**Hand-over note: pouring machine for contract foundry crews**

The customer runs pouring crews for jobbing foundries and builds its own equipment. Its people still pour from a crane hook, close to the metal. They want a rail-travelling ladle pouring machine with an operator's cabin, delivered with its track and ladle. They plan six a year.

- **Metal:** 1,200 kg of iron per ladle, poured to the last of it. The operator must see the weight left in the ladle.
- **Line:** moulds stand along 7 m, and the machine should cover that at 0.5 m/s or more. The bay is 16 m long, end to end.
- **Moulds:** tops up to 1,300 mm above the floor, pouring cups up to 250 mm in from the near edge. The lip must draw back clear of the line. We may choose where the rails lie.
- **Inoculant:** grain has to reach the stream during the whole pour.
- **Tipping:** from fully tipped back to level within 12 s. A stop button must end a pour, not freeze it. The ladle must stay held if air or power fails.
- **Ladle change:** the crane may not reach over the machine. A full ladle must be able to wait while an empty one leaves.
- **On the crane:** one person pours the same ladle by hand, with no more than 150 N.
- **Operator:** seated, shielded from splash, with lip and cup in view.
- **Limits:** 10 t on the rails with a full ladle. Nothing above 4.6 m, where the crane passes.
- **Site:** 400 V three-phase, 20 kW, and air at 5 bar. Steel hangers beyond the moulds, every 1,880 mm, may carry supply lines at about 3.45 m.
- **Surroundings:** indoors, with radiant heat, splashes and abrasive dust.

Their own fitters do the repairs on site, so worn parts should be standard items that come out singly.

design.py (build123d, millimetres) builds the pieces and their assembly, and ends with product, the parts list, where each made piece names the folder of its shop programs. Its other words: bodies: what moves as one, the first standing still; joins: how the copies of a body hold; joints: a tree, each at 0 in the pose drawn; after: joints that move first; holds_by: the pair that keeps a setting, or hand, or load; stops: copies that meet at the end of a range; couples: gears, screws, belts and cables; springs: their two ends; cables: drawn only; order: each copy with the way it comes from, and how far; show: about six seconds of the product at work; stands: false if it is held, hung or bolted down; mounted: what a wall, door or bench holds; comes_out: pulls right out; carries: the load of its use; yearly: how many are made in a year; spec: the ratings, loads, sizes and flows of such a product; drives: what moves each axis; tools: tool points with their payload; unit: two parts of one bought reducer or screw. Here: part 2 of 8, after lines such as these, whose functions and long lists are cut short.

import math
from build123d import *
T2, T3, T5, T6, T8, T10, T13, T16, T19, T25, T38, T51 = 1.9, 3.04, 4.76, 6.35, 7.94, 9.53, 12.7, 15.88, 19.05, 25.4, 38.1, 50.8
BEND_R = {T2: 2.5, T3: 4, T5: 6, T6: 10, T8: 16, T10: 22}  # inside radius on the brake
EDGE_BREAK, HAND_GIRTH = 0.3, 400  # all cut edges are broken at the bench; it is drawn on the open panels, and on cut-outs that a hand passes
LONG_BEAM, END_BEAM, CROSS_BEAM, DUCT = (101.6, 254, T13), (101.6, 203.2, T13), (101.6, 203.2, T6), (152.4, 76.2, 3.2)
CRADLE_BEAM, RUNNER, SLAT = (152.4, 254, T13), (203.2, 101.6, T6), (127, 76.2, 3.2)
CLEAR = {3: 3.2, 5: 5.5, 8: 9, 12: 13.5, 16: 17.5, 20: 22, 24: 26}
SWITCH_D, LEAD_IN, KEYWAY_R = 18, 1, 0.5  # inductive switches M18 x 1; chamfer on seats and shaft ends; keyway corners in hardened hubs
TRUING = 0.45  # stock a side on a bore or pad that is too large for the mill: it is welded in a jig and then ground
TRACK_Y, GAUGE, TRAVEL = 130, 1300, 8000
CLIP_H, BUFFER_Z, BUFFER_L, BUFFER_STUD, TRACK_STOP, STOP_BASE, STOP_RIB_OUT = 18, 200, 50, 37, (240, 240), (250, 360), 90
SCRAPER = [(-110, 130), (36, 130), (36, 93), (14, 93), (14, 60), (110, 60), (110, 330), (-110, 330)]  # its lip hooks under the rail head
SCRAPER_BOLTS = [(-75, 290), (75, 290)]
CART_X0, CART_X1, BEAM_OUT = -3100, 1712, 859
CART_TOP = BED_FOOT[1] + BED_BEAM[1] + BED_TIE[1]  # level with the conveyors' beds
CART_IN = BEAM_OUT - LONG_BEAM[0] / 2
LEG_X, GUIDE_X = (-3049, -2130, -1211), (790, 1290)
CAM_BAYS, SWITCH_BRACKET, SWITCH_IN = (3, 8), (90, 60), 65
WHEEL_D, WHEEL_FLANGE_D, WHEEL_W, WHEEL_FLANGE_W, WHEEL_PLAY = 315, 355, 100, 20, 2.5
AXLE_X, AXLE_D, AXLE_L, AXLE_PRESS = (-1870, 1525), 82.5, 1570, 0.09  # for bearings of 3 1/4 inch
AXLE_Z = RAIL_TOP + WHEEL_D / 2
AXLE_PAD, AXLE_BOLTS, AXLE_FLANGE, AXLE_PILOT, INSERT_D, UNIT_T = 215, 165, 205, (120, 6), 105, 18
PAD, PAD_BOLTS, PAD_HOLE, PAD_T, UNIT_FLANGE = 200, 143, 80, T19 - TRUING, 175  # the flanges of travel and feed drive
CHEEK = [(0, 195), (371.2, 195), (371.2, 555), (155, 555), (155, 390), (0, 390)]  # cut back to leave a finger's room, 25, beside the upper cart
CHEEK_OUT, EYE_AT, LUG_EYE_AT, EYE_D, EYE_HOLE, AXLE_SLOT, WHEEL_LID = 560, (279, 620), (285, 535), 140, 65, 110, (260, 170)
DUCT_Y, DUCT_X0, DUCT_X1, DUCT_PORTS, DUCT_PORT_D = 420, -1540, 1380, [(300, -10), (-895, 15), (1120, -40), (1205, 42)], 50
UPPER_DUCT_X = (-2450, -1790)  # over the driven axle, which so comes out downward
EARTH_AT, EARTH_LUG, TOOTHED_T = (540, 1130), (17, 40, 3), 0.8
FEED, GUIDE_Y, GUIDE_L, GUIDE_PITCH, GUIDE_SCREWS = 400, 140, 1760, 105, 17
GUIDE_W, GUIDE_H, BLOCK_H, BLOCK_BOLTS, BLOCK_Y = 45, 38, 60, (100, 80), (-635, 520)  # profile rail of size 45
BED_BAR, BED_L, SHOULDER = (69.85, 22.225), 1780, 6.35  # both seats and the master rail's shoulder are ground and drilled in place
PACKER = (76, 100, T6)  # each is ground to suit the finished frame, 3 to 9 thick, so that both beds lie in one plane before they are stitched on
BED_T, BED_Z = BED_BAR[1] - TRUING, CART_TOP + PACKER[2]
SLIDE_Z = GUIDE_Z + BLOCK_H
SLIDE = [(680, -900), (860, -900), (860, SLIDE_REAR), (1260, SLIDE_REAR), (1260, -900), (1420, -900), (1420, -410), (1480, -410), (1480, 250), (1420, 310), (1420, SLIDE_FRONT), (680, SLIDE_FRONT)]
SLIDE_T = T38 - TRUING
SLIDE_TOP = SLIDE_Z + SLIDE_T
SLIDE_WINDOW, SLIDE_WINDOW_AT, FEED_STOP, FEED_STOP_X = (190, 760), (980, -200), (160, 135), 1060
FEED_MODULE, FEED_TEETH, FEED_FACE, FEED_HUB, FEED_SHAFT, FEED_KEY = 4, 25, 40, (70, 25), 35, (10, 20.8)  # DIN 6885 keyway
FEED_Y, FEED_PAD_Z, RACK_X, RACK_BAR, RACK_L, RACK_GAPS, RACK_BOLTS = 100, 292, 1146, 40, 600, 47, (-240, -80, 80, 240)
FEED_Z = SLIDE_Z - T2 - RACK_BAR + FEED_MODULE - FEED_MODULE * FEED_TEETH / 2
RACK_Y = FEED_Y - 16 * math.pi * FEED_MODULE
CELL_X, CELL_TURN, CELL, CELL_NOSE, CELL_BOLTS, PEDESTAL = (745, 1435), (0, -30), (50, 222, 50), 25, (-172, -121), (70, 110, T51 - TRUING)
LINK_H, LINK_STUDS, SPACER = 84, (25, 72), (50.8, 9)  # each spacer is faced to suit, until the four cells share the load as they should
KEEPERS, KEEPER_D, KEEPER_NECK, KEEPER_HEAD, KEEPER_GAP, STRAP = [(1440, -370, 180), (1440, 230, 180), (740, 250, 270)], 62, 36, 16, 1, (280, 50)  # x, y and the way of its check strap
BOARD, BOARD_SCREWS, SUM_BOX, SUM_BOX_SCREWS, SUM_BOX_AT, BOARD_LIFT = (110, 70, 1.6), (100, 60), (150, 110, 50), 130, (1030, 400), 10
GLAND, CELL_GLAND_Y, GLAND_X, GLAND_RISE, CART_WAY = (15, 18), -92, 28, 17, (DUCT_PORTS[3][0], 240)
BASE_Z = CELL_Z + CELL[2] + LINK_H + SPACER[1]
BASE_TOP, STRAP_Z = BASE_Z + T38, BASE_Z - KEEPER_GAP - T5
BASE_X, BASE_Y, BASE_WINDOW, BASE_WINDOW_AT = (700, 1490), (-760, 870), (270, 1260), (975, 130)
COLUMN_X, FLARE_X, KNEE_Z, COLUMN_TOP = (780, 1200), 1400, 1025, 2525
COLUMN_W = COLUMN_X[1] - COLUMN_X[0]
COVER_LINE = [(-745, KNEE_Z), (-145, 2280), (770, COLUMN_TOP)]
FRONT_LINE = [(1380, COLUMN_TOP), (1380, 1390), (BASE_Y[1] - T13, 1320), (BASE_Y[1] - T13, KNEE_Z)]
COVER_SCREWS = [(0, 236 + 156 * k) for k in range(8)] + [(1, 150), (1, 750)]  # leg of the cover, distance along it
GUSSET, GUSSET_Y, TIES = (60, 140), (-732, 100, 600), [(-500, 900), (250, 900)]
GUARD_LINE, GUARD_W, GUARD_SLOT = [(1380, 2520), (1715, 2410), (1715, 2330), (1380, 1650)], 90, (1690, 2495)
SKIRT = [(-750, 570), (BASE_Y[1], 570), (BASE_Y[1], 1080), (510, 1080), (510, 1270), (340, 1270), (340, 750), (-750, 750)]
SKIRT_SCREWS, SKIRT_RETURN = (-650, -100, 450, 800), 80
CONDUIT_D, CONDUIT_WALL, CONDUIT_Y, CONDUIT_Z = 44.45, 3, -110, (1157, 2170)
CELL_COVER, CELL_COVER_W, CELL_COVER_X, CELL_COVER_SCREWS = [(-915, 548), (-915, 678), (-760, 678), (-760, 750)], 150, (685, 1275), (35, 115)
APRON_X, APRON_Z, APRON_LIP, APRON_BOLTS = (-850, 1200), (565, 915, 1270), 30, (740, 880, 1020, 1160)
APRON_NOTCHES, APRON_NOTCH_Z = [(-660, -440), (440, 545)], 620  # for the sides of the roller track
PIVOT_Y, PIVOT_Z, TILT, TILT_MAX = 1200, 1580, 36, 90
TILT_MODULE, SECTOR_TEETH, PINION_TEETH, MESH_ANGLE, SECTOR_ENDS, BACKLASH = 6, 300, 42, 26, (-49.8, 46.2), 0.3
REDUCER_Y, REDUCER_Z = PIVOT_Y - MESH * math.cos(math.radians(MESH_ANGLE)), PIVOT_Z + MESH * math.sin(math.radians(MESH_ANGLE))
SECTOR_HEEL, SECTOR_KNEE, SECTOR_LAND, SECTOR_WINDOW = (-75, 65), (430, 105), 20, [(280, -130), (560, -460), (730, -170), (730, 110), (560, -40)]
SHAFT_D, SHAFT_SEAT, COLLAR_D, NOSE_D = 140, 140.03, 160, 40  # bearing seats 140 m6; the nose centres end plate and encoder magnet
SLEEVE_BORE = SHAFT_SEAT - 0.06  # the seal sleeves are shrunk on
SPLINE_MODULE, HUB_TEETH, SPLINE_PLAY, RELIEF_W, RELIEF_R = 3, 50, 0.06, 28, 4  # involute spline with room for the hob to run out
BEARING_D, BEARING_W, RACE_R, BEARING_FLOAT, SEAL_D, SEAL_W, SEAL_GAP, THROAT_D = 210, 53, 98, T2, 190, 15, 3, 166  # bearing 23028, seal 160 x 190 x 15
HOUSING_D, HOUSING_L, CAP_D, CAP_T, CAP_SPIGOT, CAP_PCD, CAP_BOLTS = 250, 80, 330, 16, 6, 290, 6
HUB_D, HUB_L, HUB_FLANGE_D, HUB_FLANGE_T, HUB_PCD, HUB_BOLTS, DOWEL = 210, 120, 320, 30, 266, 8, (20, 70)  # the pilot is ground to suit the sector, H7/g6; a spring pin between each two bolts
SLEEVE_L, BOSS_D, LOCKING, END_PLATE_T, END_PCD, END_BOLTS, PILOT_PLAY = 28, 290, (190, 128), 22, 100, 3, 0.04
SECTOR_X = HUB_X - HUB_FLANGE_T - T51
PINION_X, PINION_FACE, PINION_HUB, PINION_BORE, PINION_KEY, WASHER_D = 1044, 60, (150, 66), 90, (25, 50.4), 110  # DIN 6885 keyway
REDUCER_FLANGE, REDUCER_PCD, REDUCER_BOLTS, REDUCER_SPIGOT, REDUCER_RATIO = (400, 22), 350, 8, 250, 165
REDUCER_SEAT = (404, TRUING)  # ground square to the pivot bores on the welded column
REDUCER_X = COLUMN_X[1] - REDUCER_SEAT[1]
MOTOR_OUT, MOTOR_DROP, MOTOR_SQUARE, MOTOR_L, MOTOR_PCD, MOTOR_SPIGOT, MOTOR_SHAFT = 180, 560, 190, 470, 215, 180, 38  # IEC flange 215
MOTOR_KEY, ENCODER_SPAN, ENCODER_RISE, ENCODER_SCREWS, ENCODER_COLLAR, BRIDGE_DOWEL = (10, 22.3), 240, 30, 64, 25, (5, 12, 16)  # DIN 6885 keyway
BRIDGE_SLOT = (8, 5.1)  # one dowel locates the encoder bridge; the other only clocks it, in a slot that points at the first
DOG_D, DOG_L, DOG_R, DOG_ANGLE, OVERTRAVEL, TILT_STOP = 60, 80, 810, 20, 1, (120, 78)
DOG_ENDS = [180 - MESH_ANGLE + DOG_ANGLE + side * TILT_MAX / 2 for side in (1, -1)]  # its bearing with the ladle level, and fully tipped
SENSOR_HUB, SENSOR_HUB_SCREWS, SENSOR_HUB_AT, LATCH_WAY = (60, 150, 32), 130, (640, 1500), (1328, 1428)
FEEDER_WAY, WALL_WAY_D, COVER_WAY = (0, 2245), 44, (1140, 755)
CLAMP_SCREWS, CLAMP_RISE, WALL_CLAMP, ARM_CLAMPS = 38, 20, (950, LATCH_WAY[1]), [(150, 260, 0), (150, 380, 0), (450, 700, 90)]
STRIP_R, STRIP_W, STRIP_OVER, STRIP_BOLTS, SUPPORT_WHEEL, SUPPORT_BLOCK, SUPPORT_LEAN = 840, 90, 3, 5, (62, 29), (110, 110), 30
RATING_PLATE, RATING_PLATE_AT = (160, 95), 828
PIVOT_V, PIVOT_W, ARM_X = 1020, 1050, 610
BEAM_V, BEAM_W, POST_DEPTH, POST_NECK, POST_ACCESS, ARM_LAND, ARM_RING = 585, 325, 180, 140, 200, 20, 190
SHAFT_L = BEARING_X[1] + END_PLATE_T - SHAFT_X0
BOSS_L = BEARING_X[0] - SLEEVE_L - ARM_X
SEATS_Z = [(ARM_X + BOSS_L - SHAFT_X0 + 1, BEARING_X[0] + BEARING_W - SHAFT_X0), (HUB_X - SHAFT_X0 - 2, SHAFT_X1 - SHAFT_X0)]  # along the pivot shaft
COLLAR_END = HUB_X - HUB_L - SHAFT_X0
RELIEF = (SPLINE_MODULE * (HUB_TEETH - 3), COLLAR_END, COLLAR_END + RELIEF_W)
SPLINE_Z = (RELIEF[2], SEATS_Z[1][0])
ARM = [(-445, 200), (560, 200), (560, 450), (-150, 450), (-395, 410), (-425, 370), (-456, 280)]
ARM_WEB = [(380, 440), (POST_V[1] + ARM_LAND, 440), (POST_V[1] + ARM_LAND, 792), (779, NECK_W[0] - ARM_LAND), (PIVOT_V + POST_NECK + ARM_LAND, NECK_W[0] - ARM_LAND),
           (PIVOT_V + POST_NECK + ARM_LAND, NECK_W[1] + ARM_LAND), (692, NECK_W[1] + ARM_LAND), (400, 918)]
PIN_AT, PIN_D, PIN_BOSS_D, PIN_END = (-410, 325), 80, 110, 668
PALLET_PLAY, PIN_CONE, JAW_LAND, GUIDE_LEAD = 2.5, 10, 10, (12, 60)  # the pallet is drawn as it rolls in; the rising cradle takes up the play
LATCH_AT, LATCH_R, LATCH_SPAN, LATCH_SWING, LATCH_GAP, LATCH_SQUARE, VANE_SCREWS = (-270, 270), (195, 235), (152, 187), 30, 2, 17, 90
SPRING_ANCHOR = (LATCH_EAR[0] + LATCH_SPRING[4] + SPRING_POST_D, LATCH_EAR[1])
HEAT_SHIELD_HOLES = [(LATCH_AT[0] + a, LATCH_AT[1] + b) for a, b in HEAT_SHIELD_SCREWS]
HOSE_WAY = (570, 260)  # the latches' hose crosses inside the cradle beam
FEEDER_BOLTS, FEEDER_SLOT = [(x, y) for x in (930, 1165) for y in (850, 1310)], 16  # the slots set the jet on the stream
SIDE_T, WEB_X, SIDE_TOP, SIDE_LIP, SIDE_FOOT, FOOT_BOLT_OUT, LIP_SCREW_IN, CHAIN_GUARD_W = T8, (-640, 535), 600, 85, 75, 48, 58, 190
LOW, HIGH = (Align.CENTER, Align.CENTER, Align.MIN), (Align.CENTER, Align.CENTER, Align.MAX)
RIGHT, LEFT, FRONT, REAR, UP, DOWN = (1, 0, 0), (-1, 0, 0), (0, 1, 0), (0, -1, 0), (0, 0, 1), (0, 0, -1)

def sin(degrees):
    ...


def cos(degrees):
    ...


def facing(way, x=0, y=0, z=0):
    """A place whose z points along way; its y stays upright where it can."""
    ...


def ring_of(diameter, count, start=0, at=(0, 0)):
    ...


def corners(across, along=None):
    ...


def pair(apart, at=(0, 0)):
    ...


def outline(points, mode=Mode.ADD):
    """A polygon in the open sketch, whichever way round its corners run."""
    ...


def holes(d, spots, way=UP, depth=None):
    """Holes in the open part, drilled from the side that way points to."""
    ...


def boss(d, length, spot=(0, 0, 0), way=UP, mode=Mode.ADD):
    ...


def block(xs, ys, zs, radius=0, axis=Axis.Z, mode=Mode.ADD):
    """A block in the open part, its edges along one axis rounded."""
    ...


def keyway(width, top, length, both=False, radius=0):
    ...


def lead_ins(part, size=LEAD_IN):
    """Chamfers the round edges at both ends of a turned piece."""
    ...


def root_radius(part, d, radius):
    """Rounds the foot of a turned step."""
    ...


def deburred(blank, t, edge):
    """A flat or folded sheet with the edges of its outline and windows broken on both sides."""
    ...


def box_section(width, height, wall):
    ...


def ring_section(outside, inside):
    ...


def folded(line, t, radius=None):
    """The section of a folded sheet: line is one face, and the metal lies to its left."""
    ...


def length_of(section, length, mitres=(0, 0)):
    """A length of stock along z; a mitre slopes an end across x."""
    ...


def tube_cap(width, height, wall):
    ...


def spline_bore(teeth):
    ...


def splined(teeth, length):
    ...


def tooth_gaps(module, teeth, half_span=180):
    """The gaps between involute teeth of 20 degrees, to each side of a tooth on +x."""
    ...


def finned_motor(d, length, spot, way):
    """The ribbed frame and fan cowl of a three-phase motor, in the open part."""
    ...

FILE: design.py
def make_switch_bracket():
    with BuildPart() as bracket:
        Box(*SWITCH_BRACKET, T6, align=(Align.MAX, Align.CENTER, Align.MIN))
        holes(SWITCH_D, [(-SWITCH_IN, 0)])
    return bracket.part


def make_buffer():
    with BuildPart() as buffer:
        Cylinder(37.5, BUFFER_L, align=LOW)
        fillet(buffer.edges().sort_by(Axis.Z)[-1], 8)
        Cylinder(6, BUFFER_STUD, align=HIGH)
    return buffer.part


# ======================================================================== travel carriage
def make_long_beam():
    with BuildPart() as beam:
        extrude(box_section(*LONG_BEAM), amount=CART_X1 - CART_X0)
        holes(12, [(0, LONG_BEAM[1] / 2, x - CART_X0) for x in (WEB_X[0] - FOOT_BOLT_OUT, WEB_X[1] + FOOT_BOLT_OUT)], FRONT, 15)
    return beam.part


def make_beam_cap():
    return tube_cap(*LONG_BEAM)


def make_cross_beam():
    return length_of(box_section(*CROSS_BEAM), 2 * CART_IN)


def make_end_beam():
    with BuildPart() as beam:
        extrude(box_section(*END_BEAM), amount=2 * CART_IN)
        holes(12, [(-CROSS_BEAM[0] / 2, z - CART_TOP + CROSS_BEAM[1] / 2, CART_IN + rail * GAUGE / 2 + y) for rail in (-1, 1) for y, z in SCRAPER_BOLTS], LEFT, 15)
    return beam.part


def make_end_plate(edge=EDGE_BREAK):
    half, top = BEAM_OUT + LONG_BEAM[0] / 2, CHEEK[2][1]
    with BuildPart() as plate:
        with BuildSketch():
            outline([(0, CART_TOP - LONG_BEAM[1]), (half, CART_TOP - LONG_BEAM[1]), (half, CART_TOP), (CART_IN - 50, top), (CHEEK_OUT - 20, top), (CHEEK_OUT - 120, CART_TOP), (0, CART_TOP)])
            mirror(about=Plane.YZ)
        extrude(amount=T13)
        holes(12, [(rail * GAUGE / 2 + y, z) for rail in (-1, 1) for y, z in SCRAPER_BOLTS])
    return deburred(plate.part, T13, edge)


def make_lifting_cheek():
    with BuildPart() as cheek:
        with BuildSketch():
            outline(CHEEK)
            with Locations((EYE_AT[0], EYE_AT[1] - EYE_D / 2)):
                SlotCenterToCenter(EYE_D, EYE_D, rotation=90)
            with Locations((AXLE_X[1] - GUIDE_X[1] - CROSS_BEAM[0] / 2, AXLE_Z - AXLE_SLOT / 2)):
                SlotCenterToCenter(AXLE_SLOT, AXLE_SLOT, rotation=90, mode=Mode.SUBTRACT)
        extrude(amount=T19)
        holes(EYE_HOLE, [EYE_AT])
    return cheek.part


def make_lifting_lug():
    with BuildPart() as lug:
        with BuildSketch():
            outline([CHEEK[0], (LUG_EYE_AT[0] + EYE_D / 2, CHEEK[0][1]), (LUG_EYE_AT[0] + EYE_D / 2, CHEEK[-1][1]), CHEEK[-1]])
            with Locations((LUG_EYE_AT[0], LUG_EYE_AT[1] - EYE_D / 2)):
                SlotCenterToCenter(EYE_D, EYE_D, rotation=90)
        extrude(amount=T19)
        holes(EYE_HOLE, [LUG_EYE_AT])
    return lug.part


def make_wheel_lid():
    with BuildPart() as lid:
        Box(*WHEEL_LID, T8, align=LOW)
    return lid.part


def make_bearing_pad():
    """A horn: the top of its slot bears on the pilot of the axle's bearing."""
    with BuildPart() as pad:
        with BuildSketch():
            RectangleRounded(AXLE_PAD, AXLE_PAD, 15)
            with Locations((0, -AXLE_PAD / 2 - 0.15)):
                SlotCenterToCenter(AXLE_PAD, AXLE_PILOT[0] + 0.3, rotation=90, mode=Mode.SUBTRACT)
        extrude(amount=T19)
        holes(16, corners(AXLE_BOLTS))
    return pad.part


def make_drive_pad(stock=0):
    with BuildPart() as pad:
        with BuildSketch():
            RectangleRounded(PAD, PAD, 15)
        extrude(amount=PAD_T + stock)
        holes(PAD_HOLE - 2 * stock, [(0, 0)])
        holes(16, corners(PAD_BOLTS))
    return pad.part


def make_upper_duct():
    return length_of(box_section(*DUCT), UPPER_DUCT_X[1] - UPPER_DUCT_X[0])


def make_cable_duct():
    with BuildPart() as duct:
        extrude(box_section(*DUCT), amount=DUCT_X1 - DUCT_X0)
        holes(DUCT_PORT_D, [(lane, DUCT[1] / 2, x - DUCT_X0) for x, lane in DUCT_PORTS], FRONT, 10)
    return duct.part


def make_rail_scraper():
    with BuildPart() as scraper:
        with BuildSketch():
            outline(SCRAPER)
        extrude(amount=T13)
        holes(CLEAR[12], SCRAPER_BOLTS)
    return scraper.part


def make_axle():
    with BuildPart() as axle:
        Cylinder(AXLE_D / 2, AXLE_L)
    return axle.part


def make_wheel():
    with BuildPart() as wheel:
        Cylinder(WHEEL_FLANGE_D / 2, WHEEL_FLANGE_W, align=LOW)
        chamfer(wheel.edges().sort_by(Axis.Z)[-1], 5)
        Cylinder(WHEEL_D / 2, WHEEL_W, align=LOW)
        root_radius(wheel, WHEEL_D, 5)
        Hole((AXLE_D - AXLE_PRESS) / 2)
        lead_ins(wheel, 2)
    return wheel.part


def unit_flange(width=UNIT_FLANGE, bolts=PAD_BOLTS):
    with BuildSketch() as flange:
        RectangleRounded(width, width, 16)
        with Locations(*corners(bolts)):
            Circle(CLEAR[16] / 2, mode=Mode.SUBTRACT)
    return flange.sketch


def make_axle_bearing_housing():
    with BuildPart() as housing:
        extrude(unit_flange(AXLE_FLANGE, AXLE_BOLTS), amount=UNIT_T)
        Cone(88, 80, 66, align=LOW)
        boss(*AXLE_PILOT, way=DOWN)
        boss(7, 94, (0, 0, 45), RIGHT)  # grease nipple
        Hole(INSERT_D / 2 + 0.05)
    return housing.part


def make_axle_bearing_insert():
    return length_of(ring_section(INSERT_D, AXLE_D), 72)


def make_travel_gearmotor():
    reach = AXLE_X[0] - LEG_X[1] - CROSS_BEAM[0] / 2 - PAD_T
    with BuildPart() as case:
        block((-105, 150), (-105, 105), (-125, 260), 50, Axis.Y)
        extrude(facing(RIGHT, -reach) * unit_flange(), amount=UNIT_T)
        boss(100, reach - 100, (-reach, 0, 0), RIGHT)  # torque arm
        boss(250, 25, (25, 0, 260))
        finned_motor(240, 360, (25, 0, 285), UP)
        block((120, 200), (-65, 65), (340, 480), 10, Axis.X)  # terminal box
        holes(110.1, [(0, 0, 0)], FRONT)
    return case.part


def make_travel_output():
    with BuildPart() as sleeve:
        Cylinder(55, 230)
        boss(170, 35, (0, 0, 110))  # shrink disc
        Hole(AXLE_D / 2)
    return sleeve.part


# ======================================================================== cross feed and weighing
GUIDE_HOLES = [(0, (k - (GUIDE_SCREWS - 1) / 2) * GUIDE_PITCH) for k in range(GUIDE_SCREWS)]


def make_guide_bed():
    with BuildPart() as bed:
        Box(BED_BAR[0], BED_L, BED_T, align=LOW)
        holes(12, GUIDE_HOLES)
    return bed.part


def make_bed_packer():
    with BuildPart() as packer:
        with BuildSketch():
            RectangleRounded(*PACKER[:2], 5)
        extrude(amount=PACKER[2])
    return packer.part


def make_guide_shoulder():
    with BuildPart() as shoulder:
        block((0, SHOULDER - TRUING), (-GUIDE_L / 2, GUIDE_L / 2), (0, SHOULDER))
    return shoulder.part


def guide_section(play):
    half, waist = GUIDE_W / 2 + play, GUIDE_W / 2 - 6 + play
    with BuildSketch(Plane.XZ) as section:
        outline([(0, 0), (half, 0), (half, 17), (waist, 22), (waist, 26), (half, 31), (half, GUIDE_H + play), (0, GUIDE_H + play)])
        mirror(about=Plane.YZ)
    return section.sketch


def make_guide_rail():
    with BuildPart() as rail:
        extrude(guide_section(0), amount=GUIDE_L / 2, both=True)
        with Locations(*[(x, y, GUIDE_H) for x, y in GUIDE_HOLES]):
            CounterBoreHole(7, 10, 17)
    return rail.part


def make_guide_block():
    with BuildPart() as carriage:
        block((-60, 60), (-64, 64), (BLOCK_H - 22, BLOCK_H))
        block((-43, 43), (-85, 85), (9.5, BLOCK_H - 2))
        extrude(guide_section(0.05), amount=90, both=True, mode=Mode.SUBTRACT)
        holes(12, corners(*BLOCK_BOLTS))
    return carriage.part


def make_upper_cart(stock=0):
    with BuildPart() as plate:
        with BuildSketch(Plane.XY.offset(-stock)):
            outline(SLIDE)
            with Locations(SLIDE_WINDOW_AT):
                RectangleRounded(*SLIDE_WINDOW, 50, mode=Mode.SUBTRACT)
        extrude(amount=SLIDE_T + stock)
        holes(CLEAR[12], [(x + a, y + b) for x in GUIDE_X for y in BLOCK_Y for a, b in corners(*BLOCK_BOLTS)] + [(RACK_X, RACK_Y + y) for y in RACK_BOLTS])
        holes(CLEAR[20], [CART_WAY])
        holes(5, [(x, y, SLIDE_T) for x, y in ring_of(SUM_BOX_SCREWS, 2, 90, SUM_BOX_AT)], depth=14)
    return plate.part


def make_feed_stop():
    with BuildPart() as stop:
        with BuildSketch():
            Rectangle(*FEED_STOP, align=(Align.CENTER, Align.MIN))
        extrude(amount=T19)
        holes(SWITCH_D, [(0, SLIDE_Z + SLIDE_T / 2 - CART_TOP)])
    return stop.part


def make_rack():
    pitch, slope = math.pi * FEED_MODULE, math.tan(math.radians(20))
    half = pitch / 4 + BACKLASH / 2
    with BuildPart() as rack:
        Box(RACK_BAR, RACK_BAR, RACK_L)
        with BuildSketch(Plane.ZY):
            with Locations((0, RACK_BAR / 2 - FEED_MODULE)), GridLocations(pitch, 0, RACK_GAPS, 1):
                outline([(side * (half + rise * FEED_MODULE * slope), rise * FEED_MODULE) for side, rise in ((-1, -1.25), (1, -1.25), (1, 1), (-1, 1))])
        extrude(amount=RACK_BAR, both=True, mode=Mode.SUBTRACT)
        holes(12, [(0, -RACK_BAR / 2, z) for z in RACK_BOLTS], REAR, 22)
    return rack.part


def make_rack_shim():
    """Its gauge is chosen to set the backlash."""
    with BuildPart() as shim:
        Box(RACK_BAR, RACK_L, T2, align=LOW)
        holes(CLEAR[12], [(0, y) for y in RACK_BOLTS])
    return shim.part


def make_feed_pinion():
    hub_d, hub_l = FEED_HUB
    with BuildPart() as pinion:
        Cylinder(FEED_MODULE * (FEED_TEETH / 2 + 1), FEED_FACE, align=LOW)
        extrude(tooth_gaps(FEED_MODULE, FEED_TEETH), amount=FEED_FACE, mode=Mode.SUBTRACT)
        boss(hub_d, hub_l, (0, 0, FEED_FACE))
        root_radius(pinion, hub_d, 3)
        Hole(FEED_SHAFT / 2)
        chamfer(pinion.edges().filter_by(GeomType.CIRCLE).group_by(Axis.Z)[-1], LEAD_IN)
        keyway(*FEED_KEY, FEED_FACE + hub_l, radius=KEYWAY_R)
        holes(8, [(hub_d / 2, 0, FEED_FACE + hub_l / 2)], RIGHT, hub_d / 2)
    return pinion.part


FEED_PAD_X = GUIDE_X[0] + CROSS_BEAM[0] / 2 + PAD_T


def make_feed_gearmotor():
    axis = FEED_Z - FEED_PAD_Z
    with BuildPart() as case:
        extrude(facing(RIGHT) * unit_flange(), amount=UNIT_T)
        boss(100, 85, way=RIGHT)
        boss(PAD_HOLE - PILOT_PLAY, 4, way=LEFT)  # spigot
        block((85, 236), (-130, 85), (-70, axis + 76), 35, Axis.X)
        boss(110, 70, (160, -130, axis), REAR)
        block((95, 225), (-500, -200), (axis - 65, axis + 65), 18, Axis.Y)  # servo with brake
        boss(100, 55, (160, -500, axis), REAR)  # absolute encoder
        boss(FEED_SHAFT + 0.1, 100, (236, 0, axis), LEFT, Mode.SUBTRACT)
    return case.part


def keyed_shaft(d, length, key, key_length):
    """The shaft of a bought unit, from its free end, with its key on +x."""
    with BuildPart() as shaft:
        Cylinder(d / 2, length, align=LOW)
        lead_ins(shaft)
        block((0, key[1] - 0.4), (-key[0] / 2, key[0] / 2), (3, 3 + key_length), key[0] / 2 - 0.1, Axis.X)
    return shaft.part


def make_feed_output():
    return keyed_shaft(FEED_SHAFT, 169, FEED_KEY, 58)


def make_cell_pedestal(stock=0):
    with BuildPart() as pedestal:
        with BuildSketch():
            RectangleRounded(*PEDESTAL[:2], 10)
        extrude(amount=PEDESTAL[2] + stock)
        holes(24, [(0, y - sum(CELL_BOLTS) / 2, PEDESTAL[2]) for y in CELL_BOLTS], depth=38)
    return pedestal.part


def make_load_cell():
    width, length, height = CELL
    with BuildPart() as cell:
        block((-width / 2, width / 2), (CELL_NOSE - length, CELL_NOSE), (0, height), 3, Axis.Y)
        for side in (RIGHT, LEFT):
            holes(34, [(side[0] * width / 2, -58, height / 2)], side, 12)  # gauge pockets
            boss(*GLAND, (side[0] * width / 2, CELL_GLAND_Y, height / 2), side)  # gland, or its blanking plug
        holes(CLEAR[24], [(0, y) for y in CELL_BOLTS])
        holes(24, [(0, 0)])
    return cell.part


def make_cell_link():
    """A pendulum that pushes and pulls, and passes no side force or moment; its two ball joints are drawn rigid"""
    with BuildPart() as link:
        boss(26, LINK_H)
        for z, way, stud in zip((0, LINK_H), (UP, DOWN), LINK_STUDS):
            with BuildSketch(facing(way, 0, 0, z)):
                RegularPolygon(23, 6, major_radius=False, rotation=30)
            extrude(amount=12)
            boss(45, 30, (0, 0, z), way)
            boss(24, stud, (0, 0, z), (0, 0, -way[2]))
        lead_ins(link)
    return link.part


def make_keeper_post():
    """Anchors a check strap, and catches the column 1 under its place."""
    with BuildPart() as post:
        boss(KEEPER_D, STRAP_Z - SLIDE_TOP)
        lead_ins(post)
        holes(20, [(0, 0, STRAP_Z - SLIDE_TOP)], depth=48)
    return post.part


def make_keeper():
    """Stands clear in the column's base, and catches it 1 over its place."""
    neck = T38 + 2 * KEEPER_GAP
    with BuildPart() as keeper:
        boss(KEEPER_NECK, neck)
        boss(KEEPER_D, KEEPER_HEAD, (0, 0, neck))
        Hole(CLEAR[20] / 2)
        lead_ins(keeper)
    return keeper.part


def make_check_strap():
    with BuildPart() as strap:
        with BuildSketch(), Locations((STRAP[0] / 2, 0)):
            SlotCenterToCenter(*STRAP)
        extrude(amount=T5)
        holes(20.5, [(0, 0), (STRAP[0], 0)])
    return strap.part


def make_strap_shim():
    return length_of(ring_section(28, 20.1), KEEPER_GAP)


def make_load_spacer():
    with BuildPart() as spacer:
        extrude(ring_section(SPACER[0] - 1.5, CLEAR[24]), amount=SPACER[1])
        lead_ins(spacer)
    return spacer.part


def make_summing_box():
    length, width, height = SUM_BOX
    with BuildPart() as box:
        block((-length / 2, length / 2), (-width / 2, width / 2), (0, height), 6)
        Box(30, SUM_BOX_SCREWS + 16, 3, align=LOW)
        block((3 - length / 2, length / 2 - 3), (3 - width / 2, width / 2 - 3), (3, height), 3, mode=Mode.SUBTRACT)
        with Locations(*corners(*BOARD_SCREWS)):
            Cylinder(3.5, BOARD_LIFT, align=LOW)
        holes(3, [(x, y, BOARD_LIFT) for x, y in corners(*BOARD_SCREWS)], depth=8)
        holes(CLEAR[5], ring_of(SUM_BOX_SCREWS, 2, 90))
        for x, y, way in [(x, way[1] * width / 2, way) for x in (-GLAND_X, GLAND_X) for way in (FRONT, REAR)] + [(length / 2, 0, RIGHT)]:
            boss(*GLAND, (x, y, GLAND_RISE), way)
            holes(7.2, [(x, y, GLAND_RISE)], way, GLAND[1])
    return box.part


def make_summing_box_lid():
    with BuildPart() as lid:
        with BuildSketch():
            RectangleRounded(*SUM_BOX[:2], 6)
        extrude(amount=5)
        fillet(lid.edges().group_by(Axis.Z)[-1], 2)
    return lid.part


def make_summing_board():
    with BuildPart() as board:
        Box(*BOARD, align=LOW)
        holes(CLEAR[3], corners(*BOARD_SCREWS))
    return board.part


# ======================================================================== column
def on_cover(leg, run, lift):
    """A spot in the column's side view, lift off the walls' edges, and the way it faces."""
    along = (Vector(COVER_LINE[leg + 1]) - Vector(COVER_LINE[leg])).normalized()
    out = Vector(UP).cross(along)
    return Vector(COVER_LINE[leg]) + along * run + out * lift, out


def cover_screws(lift):
    return [on_cover(leg, run, lift) for leg, run in COVER_SCREWS]


def about_pivot(radius, bearing):
    return PIVOT_Y + radius * cos(bearing), PIVOT_Z + radius * sin(bearing)


def make_column_base():
    with BuildPart() as base:
        block(BASE_X, BASE_Y, (0, T38))
        with BuildSketch(), Locations(BASE_WINDOW_AT):
            RectangleRounded(*BASE_WINDOW, 40)
        extrude(amount=T38, mode=Mode.SUBTRACT)
        holes(CLEAR[24], [(x, y) for x in CELL_X for y in BLOCK_Y])
        holes(KEEPER_NECK + 4, [(x, y) for x, y, _ in KEEPERS])
        holes(20, [(x + STRAP[0] * cos(way), y + STRAP[0] * sin(way)) for x, y, way in KEEPERS])
        holes(8, [(x + a, BASE_Y[0], T38 / 2) for x in CELL_COVER_X for a in CELL_COVER_SCREWS], REAR, 20)
        holes(8, [(BASE_X[1], y, T38 / 2) for y in SKIRT_SCREWS], RIGHT, 20)
        holes(12, [(x, BASE_Y[1], T38 / 2) for x in APRON_BOLTS], FRONT, 28)
    return base.part

def column_wall(stock):
    with BuildPart() as wall:
        with BuildSketch():
            outline([(COVER_LINE[0][0], BASE_TOP), *COVER_LINE, *FRONT_LINE[:-1], (FRONT_LINE[-1][0], BASE_TOP)])
        extrude(amount=T16)
        holes(HOUSING_D - 2 * stock, [(PIVOT_Y, PIVOT_Z)])  # ground in line with the other wall's
        holes(16, ring_of(CAP_PCD, CAP_BOLTS, at=(PIVOT_Y, PIVOT_Z)))
        holes(WALL_WAY_D, [LATCH_WAY])
        for spot, out in cover_screws(0):
            holes(8, [(spot.X, spot.Y, T16 / 2)], tuple(out), 20)
    return wall.part


STRIP_SPAN = (270 - SUPPORT_LEAN - TILT_MAX - STRIP_OVER, 270 - SUPPORT_LEAN + STRIP_OVER)
STRIP_HOLES = [about_pivot(STRIP_R + side * (STRIP_W / 2 - 14), STRIP_SPAN[0] + STRIP_OVER + k * TILT_MAX / (STRIP_BOLTS - 1)) for side in (-1, 1) for k in range(STRIP_BOLTS)]


def make_inner_wall(stock=0):
    with BuildPart() as wall:
        add(column_wall(stock))
        holes(8, STRIP_HOLES)
    return wall.part


def make_wear_strip():
    with BuildPart() as strip:
        with BuildSketch():
            with Locations((PIVOT_Y, PIVOT_Z)):
                add(ring_section(2 * STRIP_R + STRIP_W, 2 * STRIP_R - STRIP_W))
            outline([(PIVOT_Y, PIVOT_Z), *[about_pivot(2 * STRIP_R, bearing) for bearing in STRIP_SPAN]], Mode.INTERSECT)
        extrude(amount=T13)
        holes(CLEAR[8], STRIP_HOLES)
    return strip.part


def make_outer_wall(stock=0):
    with BuildPart() as wall:
        add(column_wall(stock))
        holes(REDUCER_SPIGOT - 2 * stock, [(REDUCER_Y, REDUCER_Z)])
        if not stock:
            with Locations((REDUCER_Y, REDUCER_Z, T16)):
                Box(REDUCER_SEAT[0], *REDUCER_SEAT, align=HIGH, mode=Mode.SUBTRACT)
        holes(16, ring_of(REDUCER_PCD, REDUCER_BOLTS, 22.5, (REDUCER_Y, REDUCER_Z)))
        holes(WALL_WAY_D, [FEEDER_WAY])
        holes(8, [EARTH_AT])
        holes(SWITCH_D, [about_pivot(DOG_R, bearing) for bearing in DOG_ENDS])
        holes(5, [(SENSOR_HUB_AT[0], SENSOR_HUB_AT[1] + z) for z, _ in pair(SENSOR_HUB_SCREWS)] + ring_of(CLAMP_SCREWS, 2, 90, WALL_CLAMP))
    return wall.part


def make_tilt_stop():
    with BuildPart() as stop:
        Box(*TILT_STOP, T38, align=LOW)
    return stop.part


def make_sensor_hub():
    width, length, height = SENSOR_HUB
    with BuildPart() as hub:
        block((-width / 2, width / 2), (-length / 2, length / 2), (0, 3), 10)
        block((-width / 2, width / 2), (22 - length / 2, length / 2 - 22), (0, height), 5)
        for side in (LEFT, RIGHT):
            for y in (-35, 0, 35):
                boss(12, width / 2 + 12, (0, y, height / 2), side)  # M12 sockets
        holes(CLEAR[5], [(0, y) for y, _ in pair(SENSOR_HUB_SCREWS)])
    return hub.part


def make_column_tie():
    return length_of(box_section(*CROSS_BEAM), COLUMN_W - 2 * T16)


def make_column_front():
    middle = SECTOR_X + T51 / 2 - COLUMN_X[0] - T16
    with BuildPart() as front:
        extrude(folded(FRONT_LINE[::-1], T6), amount=COLUMN_W - 2 * T16)
        block((FRONT_LINE[0][0] - 10, FRONT_LINE[0][0] + 10), GUARD_SLOT, (middle - GUARD_W / 2 + 5, middle + GUARD_W / 2 - 5), 8, Axis.X, Mode.SUBTRACT)
    return front.part


def make_guard_cheek():
    with BuildPart() as cheek:
        with BuildSketch():
            outline(GUARD_LINE)
        extrude(amount=T3)
    return cheek.part


def make_guard_rim():
    with BuildPart() as rim:
        extrude(folded(GUARD_LINE, T3), amount=GUARD_W)
    return rim.part


def make_column_roof():
    with BuildPart() as roof:
        block(COLUMN_X, (COVER_LINE[2][0], FRONT_LINE[0][0]), (0, T13))
        holes(12, FEEDER_BOLTS)
    return roof.part


def make_foot_plate():
    with BuildPart() as plate:
        with BuildSketch():
            outline([(0, 0), (FLARE_X - COLUMN_X[0], 0), (COLUMN_W, KNEE_Z - BASE_TOP), (0, KNEE_Z - BASE_TOP)])
        extrude(amount=T13)
    return plate.part


FLARE_ANGLE = math.degrees(math.atan2(KNEE_Z - BASE_TOP, FLARE_X - COLUMN_X[1]))


def make_flare():
    slope = math.tan(math.radians(FLARE_ANGLE))
    with BuildPart() as flare:
        block((T6 * slope, (KNEE_Z - BASE_TOP) / sin(FLARE_ANGLE) - T6 / slope), (COVER_LINE[0][0], FRONT_LINE[-1][0]), (-T6, 0))
    return flare.part


def make_gusset():
    with BuildPart() as gusset:
        with BuildSketch():
            outline([(0, 0), (GUSSET[0], 0), (GUSSET[0], 10), (8, GUSSET[1]), (0, GUSSET[1])])
        extrude(amount=T13)
    return gusset.part


def make_column_cover(edge=EDGE_BREAK):
    with BuildPart() as cover:
        extrude(folded(COVER_LINE, T3), amount=COLUMN_W)
        for spot, out in cover_screws(0):
            holes(CLEAR[8], [(spot.X, spot.Y, z) for z in (T16 / 2, COLUMN_W - T16 / 2)], tuple(out), 10)
        spot, out = on_cover(1, COVER_WAY[1], 0)
        holes(DUCT_PORT_D, [(spot.X, spot.Y, COVER_WAY[0] - COLUMN_X[0])], tuple(out), 10)
    return deburred(cover.part, T3, edge)


def make_skirt(edge=EDGE_BREAK):
    with BuildPart() as skirt:
        extrude(Plane.XZ * folded([(SKIRT[0][0], 0), (BASE_Y[1], 0), (BASE_Y[1], SKIRT_RETURN)], T5), amount=-COLUMN_TOP)
        with BuildSketch() as plan:
            outline(SKIRT)
            fillet(plan.vertices().filter_by(lambda corner: corner.X < BASE_Y[1] - 1), 8)
        extrude(amount=SKIRT_RETURN, mode=Mode.INTERSECT)
        holes(CLEAR[8], [(y, BASE_Z + T38 / 2) for y in SKIRT_SCREWS])
    return deburred(skirt.part, T5, edge)


def make_apron(edge=EDGE_BREAK):
    with BuildPart() as apron:
        extrude(folded([(APRON_LIP, APRON_Z[1]), (0, APRON_Z[1]), (0, APRON_Z[0])], T3), amount=APRON_X[1] - APRON_X[0])
        for start, end in APRON_NOTCHES:
            block((0, T3), (APRON_Z[0] - 20, APRON_NOTCH_Z), (start - APRON_X[0], end - APRON_X[0]), 8, Axis.X, Mode.SUBTRACT)
        holes(CLEAR[12], [(0, BASE_Z + T38 / 2, x - APRON_X[0]) for x in APRON_BOLTS], LEFT, 10)
    return deburred(apron.part, T3, edge)


def make_apron_top(edge=EDGE_BREAK):
    return deburred(length_of(folded([(APRON_LIP, APRON_Z[2]), (0, APRON_Z[2]), (0, APRON_Z[1]), (APRON_LIP, APRON_Z[1])], T3), APRON_X[1] - APRON_X[0]), T3, edge)


def make_conduit():
    return length_of(ring_section(CONDUIT_D, CONDUIT_D - 2 * CONDUIT_WALL), CONDUIT_Z[1] - CONDUIT_Z[0])


def make_rating_plate():
    with BuildPart() as plate:
        with BuildSketch():
            RectangleRounded(*RATING_PLATE, 8)
        extrude(amount=T2)
    return plate.part


def make_cell_cover_side():
    (rear, low), (_, high), (front, _), _ = CELL_COVER
    with BuildPart() as side:
        block((rear - T3, front - T3), (low, high + T3), (0, T3), BEND_R[T3] + T3)
    return side.part


def make_cell_cover():
    with BuildPart() as cover:
        extrude(folded(CELL_COVER, T3), amount=CELL_COVER_W)
        holes(CLEAR[8], [(BASE_Y[0], BASE_Z + T38 / 2, z) for z in CELL_COVER_SCREWS], LEFT, 10)
    return cover.part


# ======================================================================== tilt
def pivot_blank():
    with BuildPart() as blank:
        for d, start, end in [(SHAFT_D, 0, SEATS_Z[0][0]), (COLLAR_D, SEATS_Z[0][1], COLLAR_END), RELIEF, (SPLINE_MODULE * (HUB_TEETH + 2), *SPLINE_Z), *[(SHAFT_SEAT, *seat) for seat in SEATS_Z],
                              (NOSE_D - PILOT_PLAY, SEATS_Z[1][1], SHAFT_L)]:
            boss(d, end - start, (0, 0, start))
        fillet(blank.edges().filter_by(GeomType.CIRCLE).filter_by(lambda edge: abs(2 * edge.radius - RELIEF[0]) < 0.01), RELIEF_R)
        chamfer(blank.edges().filter_by(GeomType.CIRCLE).group_by(SortBy.RADIUS)[-1], LEAD_IN)
        chamfer(blank.edges().filter_by(GeomType.CIRCLE).filter_by(lambda edge: edge.radius > NOSE_D).sort_by(Axis.Z)[-1], LEAD_IN)
        lead_ins(blank)
    return blank.part


def make_pivot_shaft():
    start, end = SPLINE_Z
    with BuildPart() as shaft:
        add(pivot_blank())
        extrude(Pos(0, 0, start - RELIEF_R) * tooth_gaps(SPLINE_MODULE, HUB_TEETH), amount=end - start + 2 * RELIEF_R, mode=Mode.SUBTRACT)
        holes(16, [(x, y, SEATS_Z[1][1]) for x, y in ring_of(END_PCD, END_BOLTS, 90)], depth=32)
        holes(8, [(0, 0, SHAFT_L)], depth=18)
    return shaft.part


def make_locking_assembly():
    """Its cones and its ring of screws are drawn as one"""
    d, length = LOCKING
    with BuildPart() as rings:
        extrude(Pos(0, 0, 14) * ring_section(d, SHAFT_D), amount=length - 14)
        lead_ins(rings)
        with PolarLocations((d + SHAFT_D) / 4, 14):
            Cylinder(10.5, 14, align=LOW)
        with BuildSketch(), PolarLocations((d + SHAFT_D) / 4, 14):
            RegularPolygon(6, 6, major_radius=False)
        extrude(amount=8, mode=Mode.SUBTRACT)
    return rings.part


def make_locating_ring():
    return length_of(ring_section(BEARING_D - 0.8, SEAL_D + 4), BEARING_FLOAT)


def make_bearing_housing():
    seat = CAP_SPIGOT + BEARING_W
    with BuildPart() as housing:
        Cylinder(CAP_D / 2, CAP_T, align=LOW)
        Cylinder((HOUSING_D - PILOT_PLAY) / 2, HOUSING_L, align=LOW)
        Hole(THROAT_D / 2)
        Hole(SEAL_D / 2, seat + SEAL_W + SEAL_GAP)
        Hole(BEARING_D / 2, seat + BEARING_FLOAT)
        lead_ins(housing)
        holes(CLEAR[16], ring_of(CAP_PCD, CAP_BOLTS))
    return housing.part


def make_bearing_cap():
    with BuildPart() as cap:
        Cylinder(CAP_D / 2, CAP_T, align=HIGH)
        Cylinder(BEARING_D / 2 - 0.05, CAP_SPIGOT - BEARING_FLOAT, align=LOW)
        Hole(THROAT_D / 2)
        holes(SEAL_D, [(0, 0, CAP_SPIGOT)], depth=SEAL_W + SEAL_GAP)
        lead_ins(cap)
        holes(CLEAR[16], ring_of(CAP_PCD, CAP_BOLTS))
        holes(8, ring_of(ENCODER_SPAN, 2, 90))
        holes(BRIDGE_DOWEL[0], ring_of(ENCODER_SPAN, 2, 90, (BRIDGE_DOWEL[2], 0)))
    return cap.part


def make_pivot_bearing_outer():
    with BuildPart() as ring:
        boss(BEARING_D, BEARING_W)
        with Locations((0, 0, BEARING_W / 2)):
            Sphere(RACE_R + 0.05, mode=Mode.SUBTRACT)
    return ring.part


def make_pivot_bearing_inner():
    """With its rollers, drawn as one"""
    with BuildPart() as ring:
        extrude(ring_section(BEARING_D, SHAFT_D), amount=BEARING_W)
        with Locations((0, 0, BEARING_W / 2)):
            Sphere(RACE_R, mode=Mode.INTERSECT)
    return ring.part


def make_pivot_seal():
    with BuildPart() as seal:
        with BuildSketch(Plane.XZ):
            lip, rim = COLLAR_D / 2, SEAL_D / 2
            outline([(lip + 2, 0), (rim, 0), (rim, SEAL_W), (rim - 3, SEAL_W), (rim - 3, 3), (lip + 5, 3), (lip + 3, 12), (lip, 12), (lip, 9)])
        revolve()
    return seal.part


def make_seal_sleeve():
    with BuildPart() as sleeve:
        extrude(ring_section(COLLAR_D, SLEEVE_BORE), amount=SLEEVE_L)
        lead_ins(sleeve)
    return sleeve.part


def make_shaft_end_plate():
    with BuildPart() as plate:
        Cylinder(COLLAR_D / 2, END_PLATE_T, align=LOW)
        Hole(NOSE_D / 2)
        lead_ins(plate)
        holes(CLEAR[16], ring_of(END_PCD, END_BOLTS, 90))
    return plate.part


def make_sector_hub():
    with BuildPart() as hub:
        Cylinder(HUB_FLANGE_D / 2, HUB_FLANGE_T, align=LOW)
        Cylinder((HUB_D - PILOT_PLAY) / 2, HUB_L, align=LOW)
        Hole(spline_bore(HUB_TEETH) / 2)
        lead_ins(hub)
        splined(HUB_TEETH, HUB_L)
        holes(20, ring_of(HUB_PCD, HUB_BOLTS, 22.5))
        holes(DOWEL[0], ring_of(HUB_PCD, HUB_BOLTS))
    return hub.part


def make_sector_dowel():
    with BuildPart() as dowel:
        extrude(ring_section(DOWEL[0], DOWEL[0] - 8), amount=DOWEL[1])
        lead_ins(dowel)
        keyway(3, DOWEL[0], DOWEL[1])  # slit
    return dowel.part


def make_bridge_dowel():
    with BuildPart() as dowel:
        boss(*BRIDGE_DOWEL[:2])
        lead_ins(dowel, 0.5)
    return dowel.part


def sector_blank(stock=0):
    tip = TILT_MODULE * (SECTOR_TEETH / 2 + 1)
    first, last, land = [(r * cos(a), r * sin(a)) for r, a in ((tip, SECTOR_ENDS[0]), (tip, SECTOR_ENDS[1]), (tip - SECTOR_LAND, SECTOR_ENDS[1]))]
    with BuildPart() as blank:
        with BuildSketch() as plan:
            with BuildLine():
                ThreePointArc(first, (tip, 0), last)
                Polyline(last, land, SECTOR_KNEE, SECTOR_HEEL, (SECTOR_HEEL[0], -SECTOR_HEEL[1]), first)
            make_face()
            fillet(plan.vertices().sort_by_distance(SECTOR_KNEE)[0], 30)
            Circle(HUB_FLANGE_D / 2)
        extrude(amount=T51)
        with BuildSketch() as window:
            outline(SECTOR_WINDOW)
            fillet(window.vertices(), 40)
        extrude(amount=T51, mode=Mode.SUBTRACT)
        Hole(HUB_D / 2 - stock)
        holes(CLEAR[20], ring_of(HUB_PCD, HUB_BOLTS, 22.5) + ring_of(2 * DOG_R, 1, DOG_ANGLE))
        holes(DOWEL[0], ring_of(HUB_PCD, HUB_BOLTS))
    return blank.part


def make_sector():
    with BuildPart() as sector:
        add(sector_blank())
        extrude(tooth_gaps(TILT_MODULE, SECTOR_TEETH, 1 - SECTOR_ENDS[0]), amount=T51, mode=Mode.SUBTRACT)
    return sector.part


def make_stop_dog():
    with BuildPart() as dog:
        Cylinder(DOG_D / 2, DOG_L, align=LOW)
        lead_ins(dog)
        Hole(10, 40)
    return dog.part


def make_tilt_pinion():
    with BuildPart() as pinion:
        Cylinder(TILT_MODULE * (PINION_TEETH / 2 + 1), PINION_FACE, align=LOW)
        extrude(tooth_gaps(TILT_MODULE, PINION_TEETH), amount=PINION_FACE, mode=Mode.SUBTRACT)
        boss(*PINION_HUB, (0, 0, PINION_FACE))
        root_radius(pinion, PINION_HUB[0], 5)
        Hole(PINION_BORE / 2)
        chamfer(pinion.edges().filter_by(GeomType.CIRCLE).group_by(Axis.Z)[-1], LEAD_IN)
        keyway(*PINION_KEY, PINION_FACE + PINION_HUB[1], radius=KEYWAY_R)
    return pinion.part


def make_retaining_washer():
    return length_of(ring_section(WASHER_D, CLEAR[20]), T13)


def make_tilt_reducer():
    flange_d, flange_t = REDUCER_FLANGE
    foot = (0, -MOTOR_DROP, MOTOR_OUT)
    with BuildPart() as case:
        Cylinder(flange_d / 2, flange_t, align=LOW)
        boss(REDUCER_SPIGOT - PILOT_PLAY, 80, (0, 0, -5))
        with BuildSketch(Plane.XY.offset(75)) as side:
            outline([(-185, 165), (-185, -120), (-150, -330), (150, -330), (185, -120), (185, 165)])
            fillet(side.vertices().group_by(Axis.Y)[-1], 70)
        extrude(amount=235)
        fillet(case.edges().group_by(Axis.Z)[-1], 14)
        block((-110, 110), (165, 190), (95, 270), 15, Axis.Y)  # top feet
        block((-160, 160), (-352, -330), (60, 320), 25, Axis.Y)  # input flange
        block((-193, -185), (-90, 85), (110, 275), 18, Axis.X)  # inspection cover
        block((-194.5, -193), (-20, 75), (174, 221), 3, Axis.X)  # rating plates
        block((-186.5, -185), (30, 92), (79, 106), 3, Axis.X)
        for y in (55, -60):
            boss(18, 8, (-185, y, 286), LEFT)  # oil plugs
        boss(290, 14, (0, 0, 310))  # output bearing cover
        boss(150, 26, (0, 0, 310))
        boss(120, 10, (0, -225, 310))  # bevel shaft cover
        with BuildSketch(Plane.XY.offset(324)), PolarLocations(120, 8):
            RegularPolygon(10, 6)
        extrude(amount=8)
        with Locations(facing(REAR, 0, -352, MOTOR_OUT)):
            Cone(115, 78, 85, align=LOW)  # servo adapter
        boss(156, MOTOR_DROP - 430, foot, FRONT)
        block((-MOTOR_SQUARE / 2, MOTOR_SQUARE / 2), (-MOTOR_DROP, 24 - MOTOR_DROP), (MOTOR_OUT - MOTOR_SQUARE / 2, MOTOR_OUT + MOTOR_SQUARE / 2), 12, Axis.Y)
        holes(CLEAR[16], ring_of(REDUCER_PCD, REDUCER_BOLTS, 22.5), depth=flange_t)
        Hole(52.55, 280)
        holes(MOTOR_SPIGOT, [foot], REAR, 5)
        holes(70.1, [foot], REAR, 508)
        boss(110.1, 20.1, (0, 149.95 - MOTOR_DROP, MOTOR_OUT), FRONT, Mode.SUBTRACT)
        holes(12, [(x, -MOTOR_DROP, MOTOR_OUT + z) for x, z in ring_of(MOTOR_PCD, 4, 45)], REAR, 24)
    return case.part


def make_tilt_reducer_output():
    seat = PINION_FACE + PINION_HUB[1] - 1
    with BuildPart() as shaft:
        add(keyed_shaft(PINION_BORE, seat + 5, PINION_KEY, seat - 10))
        boss(105, REDUCER_X + 279.9 - PINION_X - 1 - seat, (0, 0, seat))
        Hole(10, 42)
    return shaft.part


def make_tilt_reducer_input():
    with BuildPart() as shaft:
        Cylinder(35, 496.5, align=LOW)
        boss(110, 20, (0, 0, 140))  # bearing
        Hole(MOTOR_SHAFT / 2, 75)
        keyway(*MOTOR_KEY, 75)
    return shaft.part


def make_tilt_servo():
    half = MOTOR_SQUARE / 2
    with BuildPart() as motor:
        block((-half, half), (-half, half), (-16, 0), 12)
        boss(MOTOR_SPIGOT, 4)
        boss(176, 60, way=DOWN)
        with BuildSketch(Plane.XY.offset(-60)) as frame:
            Rectangle(MOTOR_SQUARE, MOTOR_SQUARE)
            chamfer(frame.vertices(), 14)
            with Locations(*corners(MOTOR_SQUARE)):
                RectangleRounded(60, 60, 10, mode=Mode.SUBTRACT)  # key ways to the flange screws
        extrude(amount=60 - MOTOR_L)
        block((-38, -3), (-half - 1, -half), (-190, -65), 3, Axis.Y)  # rating plate
        boss(130, 40, (0, 0, -MOTOR_L), DOWN)  # brake and resolver cap
        block((half, half + 60), (-60, 60), (40 - MOTOR_L, 125 - MOTOR_L), 8, Axis.X)  # terminal box
        holes(CLEAR[12], ring_of(MOTOR_PCD, 4, 45), depth=16)
        Hole(MOTOR_SHAFT / 2 + 0.05, MOTOR_L + 30)
        boss(101, 300, (0, 0, -80), DOWN, Mode.SUBTRACT)
    return motor.part


def make_tilt_servo_rotor():
    with BuildPart() as rotor:
        boss(MOTOR_SHAFT, MOTOR_L + 109, (0, 0, 80), DOWN)
        boss(100, 299.8, (0, 0, -80.1), DOWN)
        block((0, MOTOR_KEY[1] - 0.3), (-MOTOR_KEY[0] / 2, MOTOR_KEY[0] / 2), (12, 75), MOTOR_KEY[0] / 2 - 0.1, Axis.X)
    return rotor.part


def make_encoder_bridge():
    foot, half = ENCODER_SPAN / 2 + 14, ENCODER_SPAN / 2 - 24
    with BuildPart() as bridge:
        extrude(folded([(-foot, 0), (-half, 0), (-half, ENCODER_RISE), (half, ENCODER_RISE), (half, 0), (foot, 0)], T3), amount=25, both=True)
        holes(CLEAR[8], [(x, 0, 0) for x, _ in pair(ENCODER_SPAN)], FRONT)
        holes(CLEAR[5], [(x, 0, 0) for x, _ in pair(ENCODER_SCREWS)], FRONT)
        holes(BRIDGE_DOWEL[0], [(-ENCODER_SPAN / 2, 0, -BRIDGE_DOWEL[2])], FRONT)
        with BuildSketch(Plane.XZ), Locations((ENCODER_SPAN / 2, -BRIDGE_DOWEL[2])):
            SlotOverall(*BRIDGE_SLOT)
        extrude(amount=-T3, mode=Mode.SUBTRACT)
        holes(ENCODER_COLLAR, [(0, 0, 0)], FRONT)
    return bridge.part


def make_tilt_encoder():
    with BuildPart() as encoder:
        with BuildSketch():
            SlotOverall(ENCODER_SCREWS + 16, 30)
        extrude(amount=4)
        Cylinder(24, 22, align=LOW)
        extrude(ring_section(ENCODER_COLLAR - PILOT_PLAY, 21), amount=-T3)  # centring collar
        holes(CLEAR[5], pair(ENCODER_SCREWS))
    return encoder.part


def make_encoder_magnet():
    with BuildPart() as magnet:
        with BuildSketch():
            RegularPolygon(8.5, 6, major_radius=False)
        extrude(amount=ENCODER_RISE + T3 - 1)
        Cylinder(4, 12, align=HIGH)
    return magnet.part


# ======================================================================== cradle
def arm_blank():
    jaw = PIN_D / 2 + PALLET_PLAY
    with BuildPart() as arm:
        with BuildSketch():
            outline(ARM)
            with Locations((BEAM_V, BEAM_W)):
                RectangleRounded(CRADLE_BEAM[0] + 2 * ARM_LAND, CRADLE_BEAM[1] + 2 * ARM_LAND, 30)
            with Locations((PIN_AT[0] - jaw, PIN_AT[1])):
                SlotCenterToCenter(PIN_D, 2 * jaw, mode=Mode.SUBTRACT)  # jaw for the pallet's pin
            with Locations((PIN_AT[0] - JAW_LAND, PIN_AT[1])):
                outline([(0, jaw), (0, -jaw), (-PIN_D, -jaw - PIN_D / 4), (-PIN_D, jaw + PIN_D / 4)], Mode.SUBTRACT)  # its flared mouth
        extrude(amount=T38)
        holes(25, [LATCH_AT])
        holes(8, [(LATCH_AT[0] + a, LATCH_AT[1] + b) for a, b in [*corners(VANE_SCREWS), SPRING_ANCHOR]])
    return arm.part


def make_outer_arm():
    with BuildPart() as arm:
        add(arm_blank())
        holes(5, [(v, w, T38) for v, w in ring_of(CLAMP_SCREWS, 2, 90, ARM_CLAMPS[0]) + HEAT_SHIELD_HOLES], depth=12)
    return arm.part


def make_pivot_arm():
    with BuildPart() as arm:
        add(arm_blank())
        with BuildSketch() as web:
            outline(ARM_WEB)
            fillet(web.vertices().group_by(Axis.X)[-1], 40)
            with Locations((PIVOT_V, PIVOT_W)):
                Circle(ARM_RING)
        extrude(amount=T38)
        holes(BOSS_D + 1, [(PIVOT_V, PIVOT_W)])
        holes(5, [spot for at in ARM_CLAMPS for spot in ring_of(CLAMP_SCREWS, 2, 90 + at[2], at)] + HEAT_SHIELD_HOLES, DOWN, 12)
    return arm.part


SUPPORT_OUT = COLUMN_X[0] - T13 - SUPPORT_WHEEL[0] / 2 - 0.05 - ARM_X - T38


def make_support_block():
    with BuildPart() as lug:
        Box(*SUPPORT_BLOCK, T25, align=(Align.MIN, Align.CENTER, Align.MAX))
        holes(24, [(SUPPORT_OUT, 0)])
    return lug.part


def make_support_wheel_stud():
    with BuildPart() as stud:
        Cylinder(12, 49, align=HIGH)
        boss(30, SUPPORT_WHEEL[1])
        boss(38, 3)
        boss(38, 3, (0, 0, SUPPORT_WHEEL[1] - 1))
        with BuildSketch(Plane.XY.offset(SUPPORT_WHEEL[1] + 2)):
            RegularPolygon(7, 6, major_radius=False)
        extrude(amount=-8, mode=Mode.SUBTRACT)
    return stud.part


def make_support_wheel():
    d, width = SUPPORT_WHEEL
    with BuildPart() as wheel:
        boss(d, width, (0, 0, 1))
        lead_ins(wheel)
        Hole(15.05)
        holes(38.1, [(0, 0, 0), (0, 0, width + 2)], depth=3.05)
    return wheel.part


def make_cradle_boss():
    with BuildPart() as hub:
        boss(BOSS_D, BOSS_L - 8)
        boss(CAP_PCD - 36, BOSS_L)  # inside the bearing cap's bolt heads
        boss(BOSS_D + 12, 20, (0, 0, T38))  # shoulder against the arm
        Hole(LOCKING[0] / 2)  # ground on the welded cradle
        lead_ins(hub)
    return hub.part


def make_cradle_beam():
    with BuildPart() as beam:
        extrude(box_section(*CRADLE_BEAM), amount=2 * ARM_X)
        holes(WALL_WAY_D, [(-CRADLE_BEAM[0] / 2, HOSE_WAY[1] - BEAM_W, ARM_X + side * HOSE_WAY[0]) for side in (-1, 1)], LEFT, 20)
    return beam.part
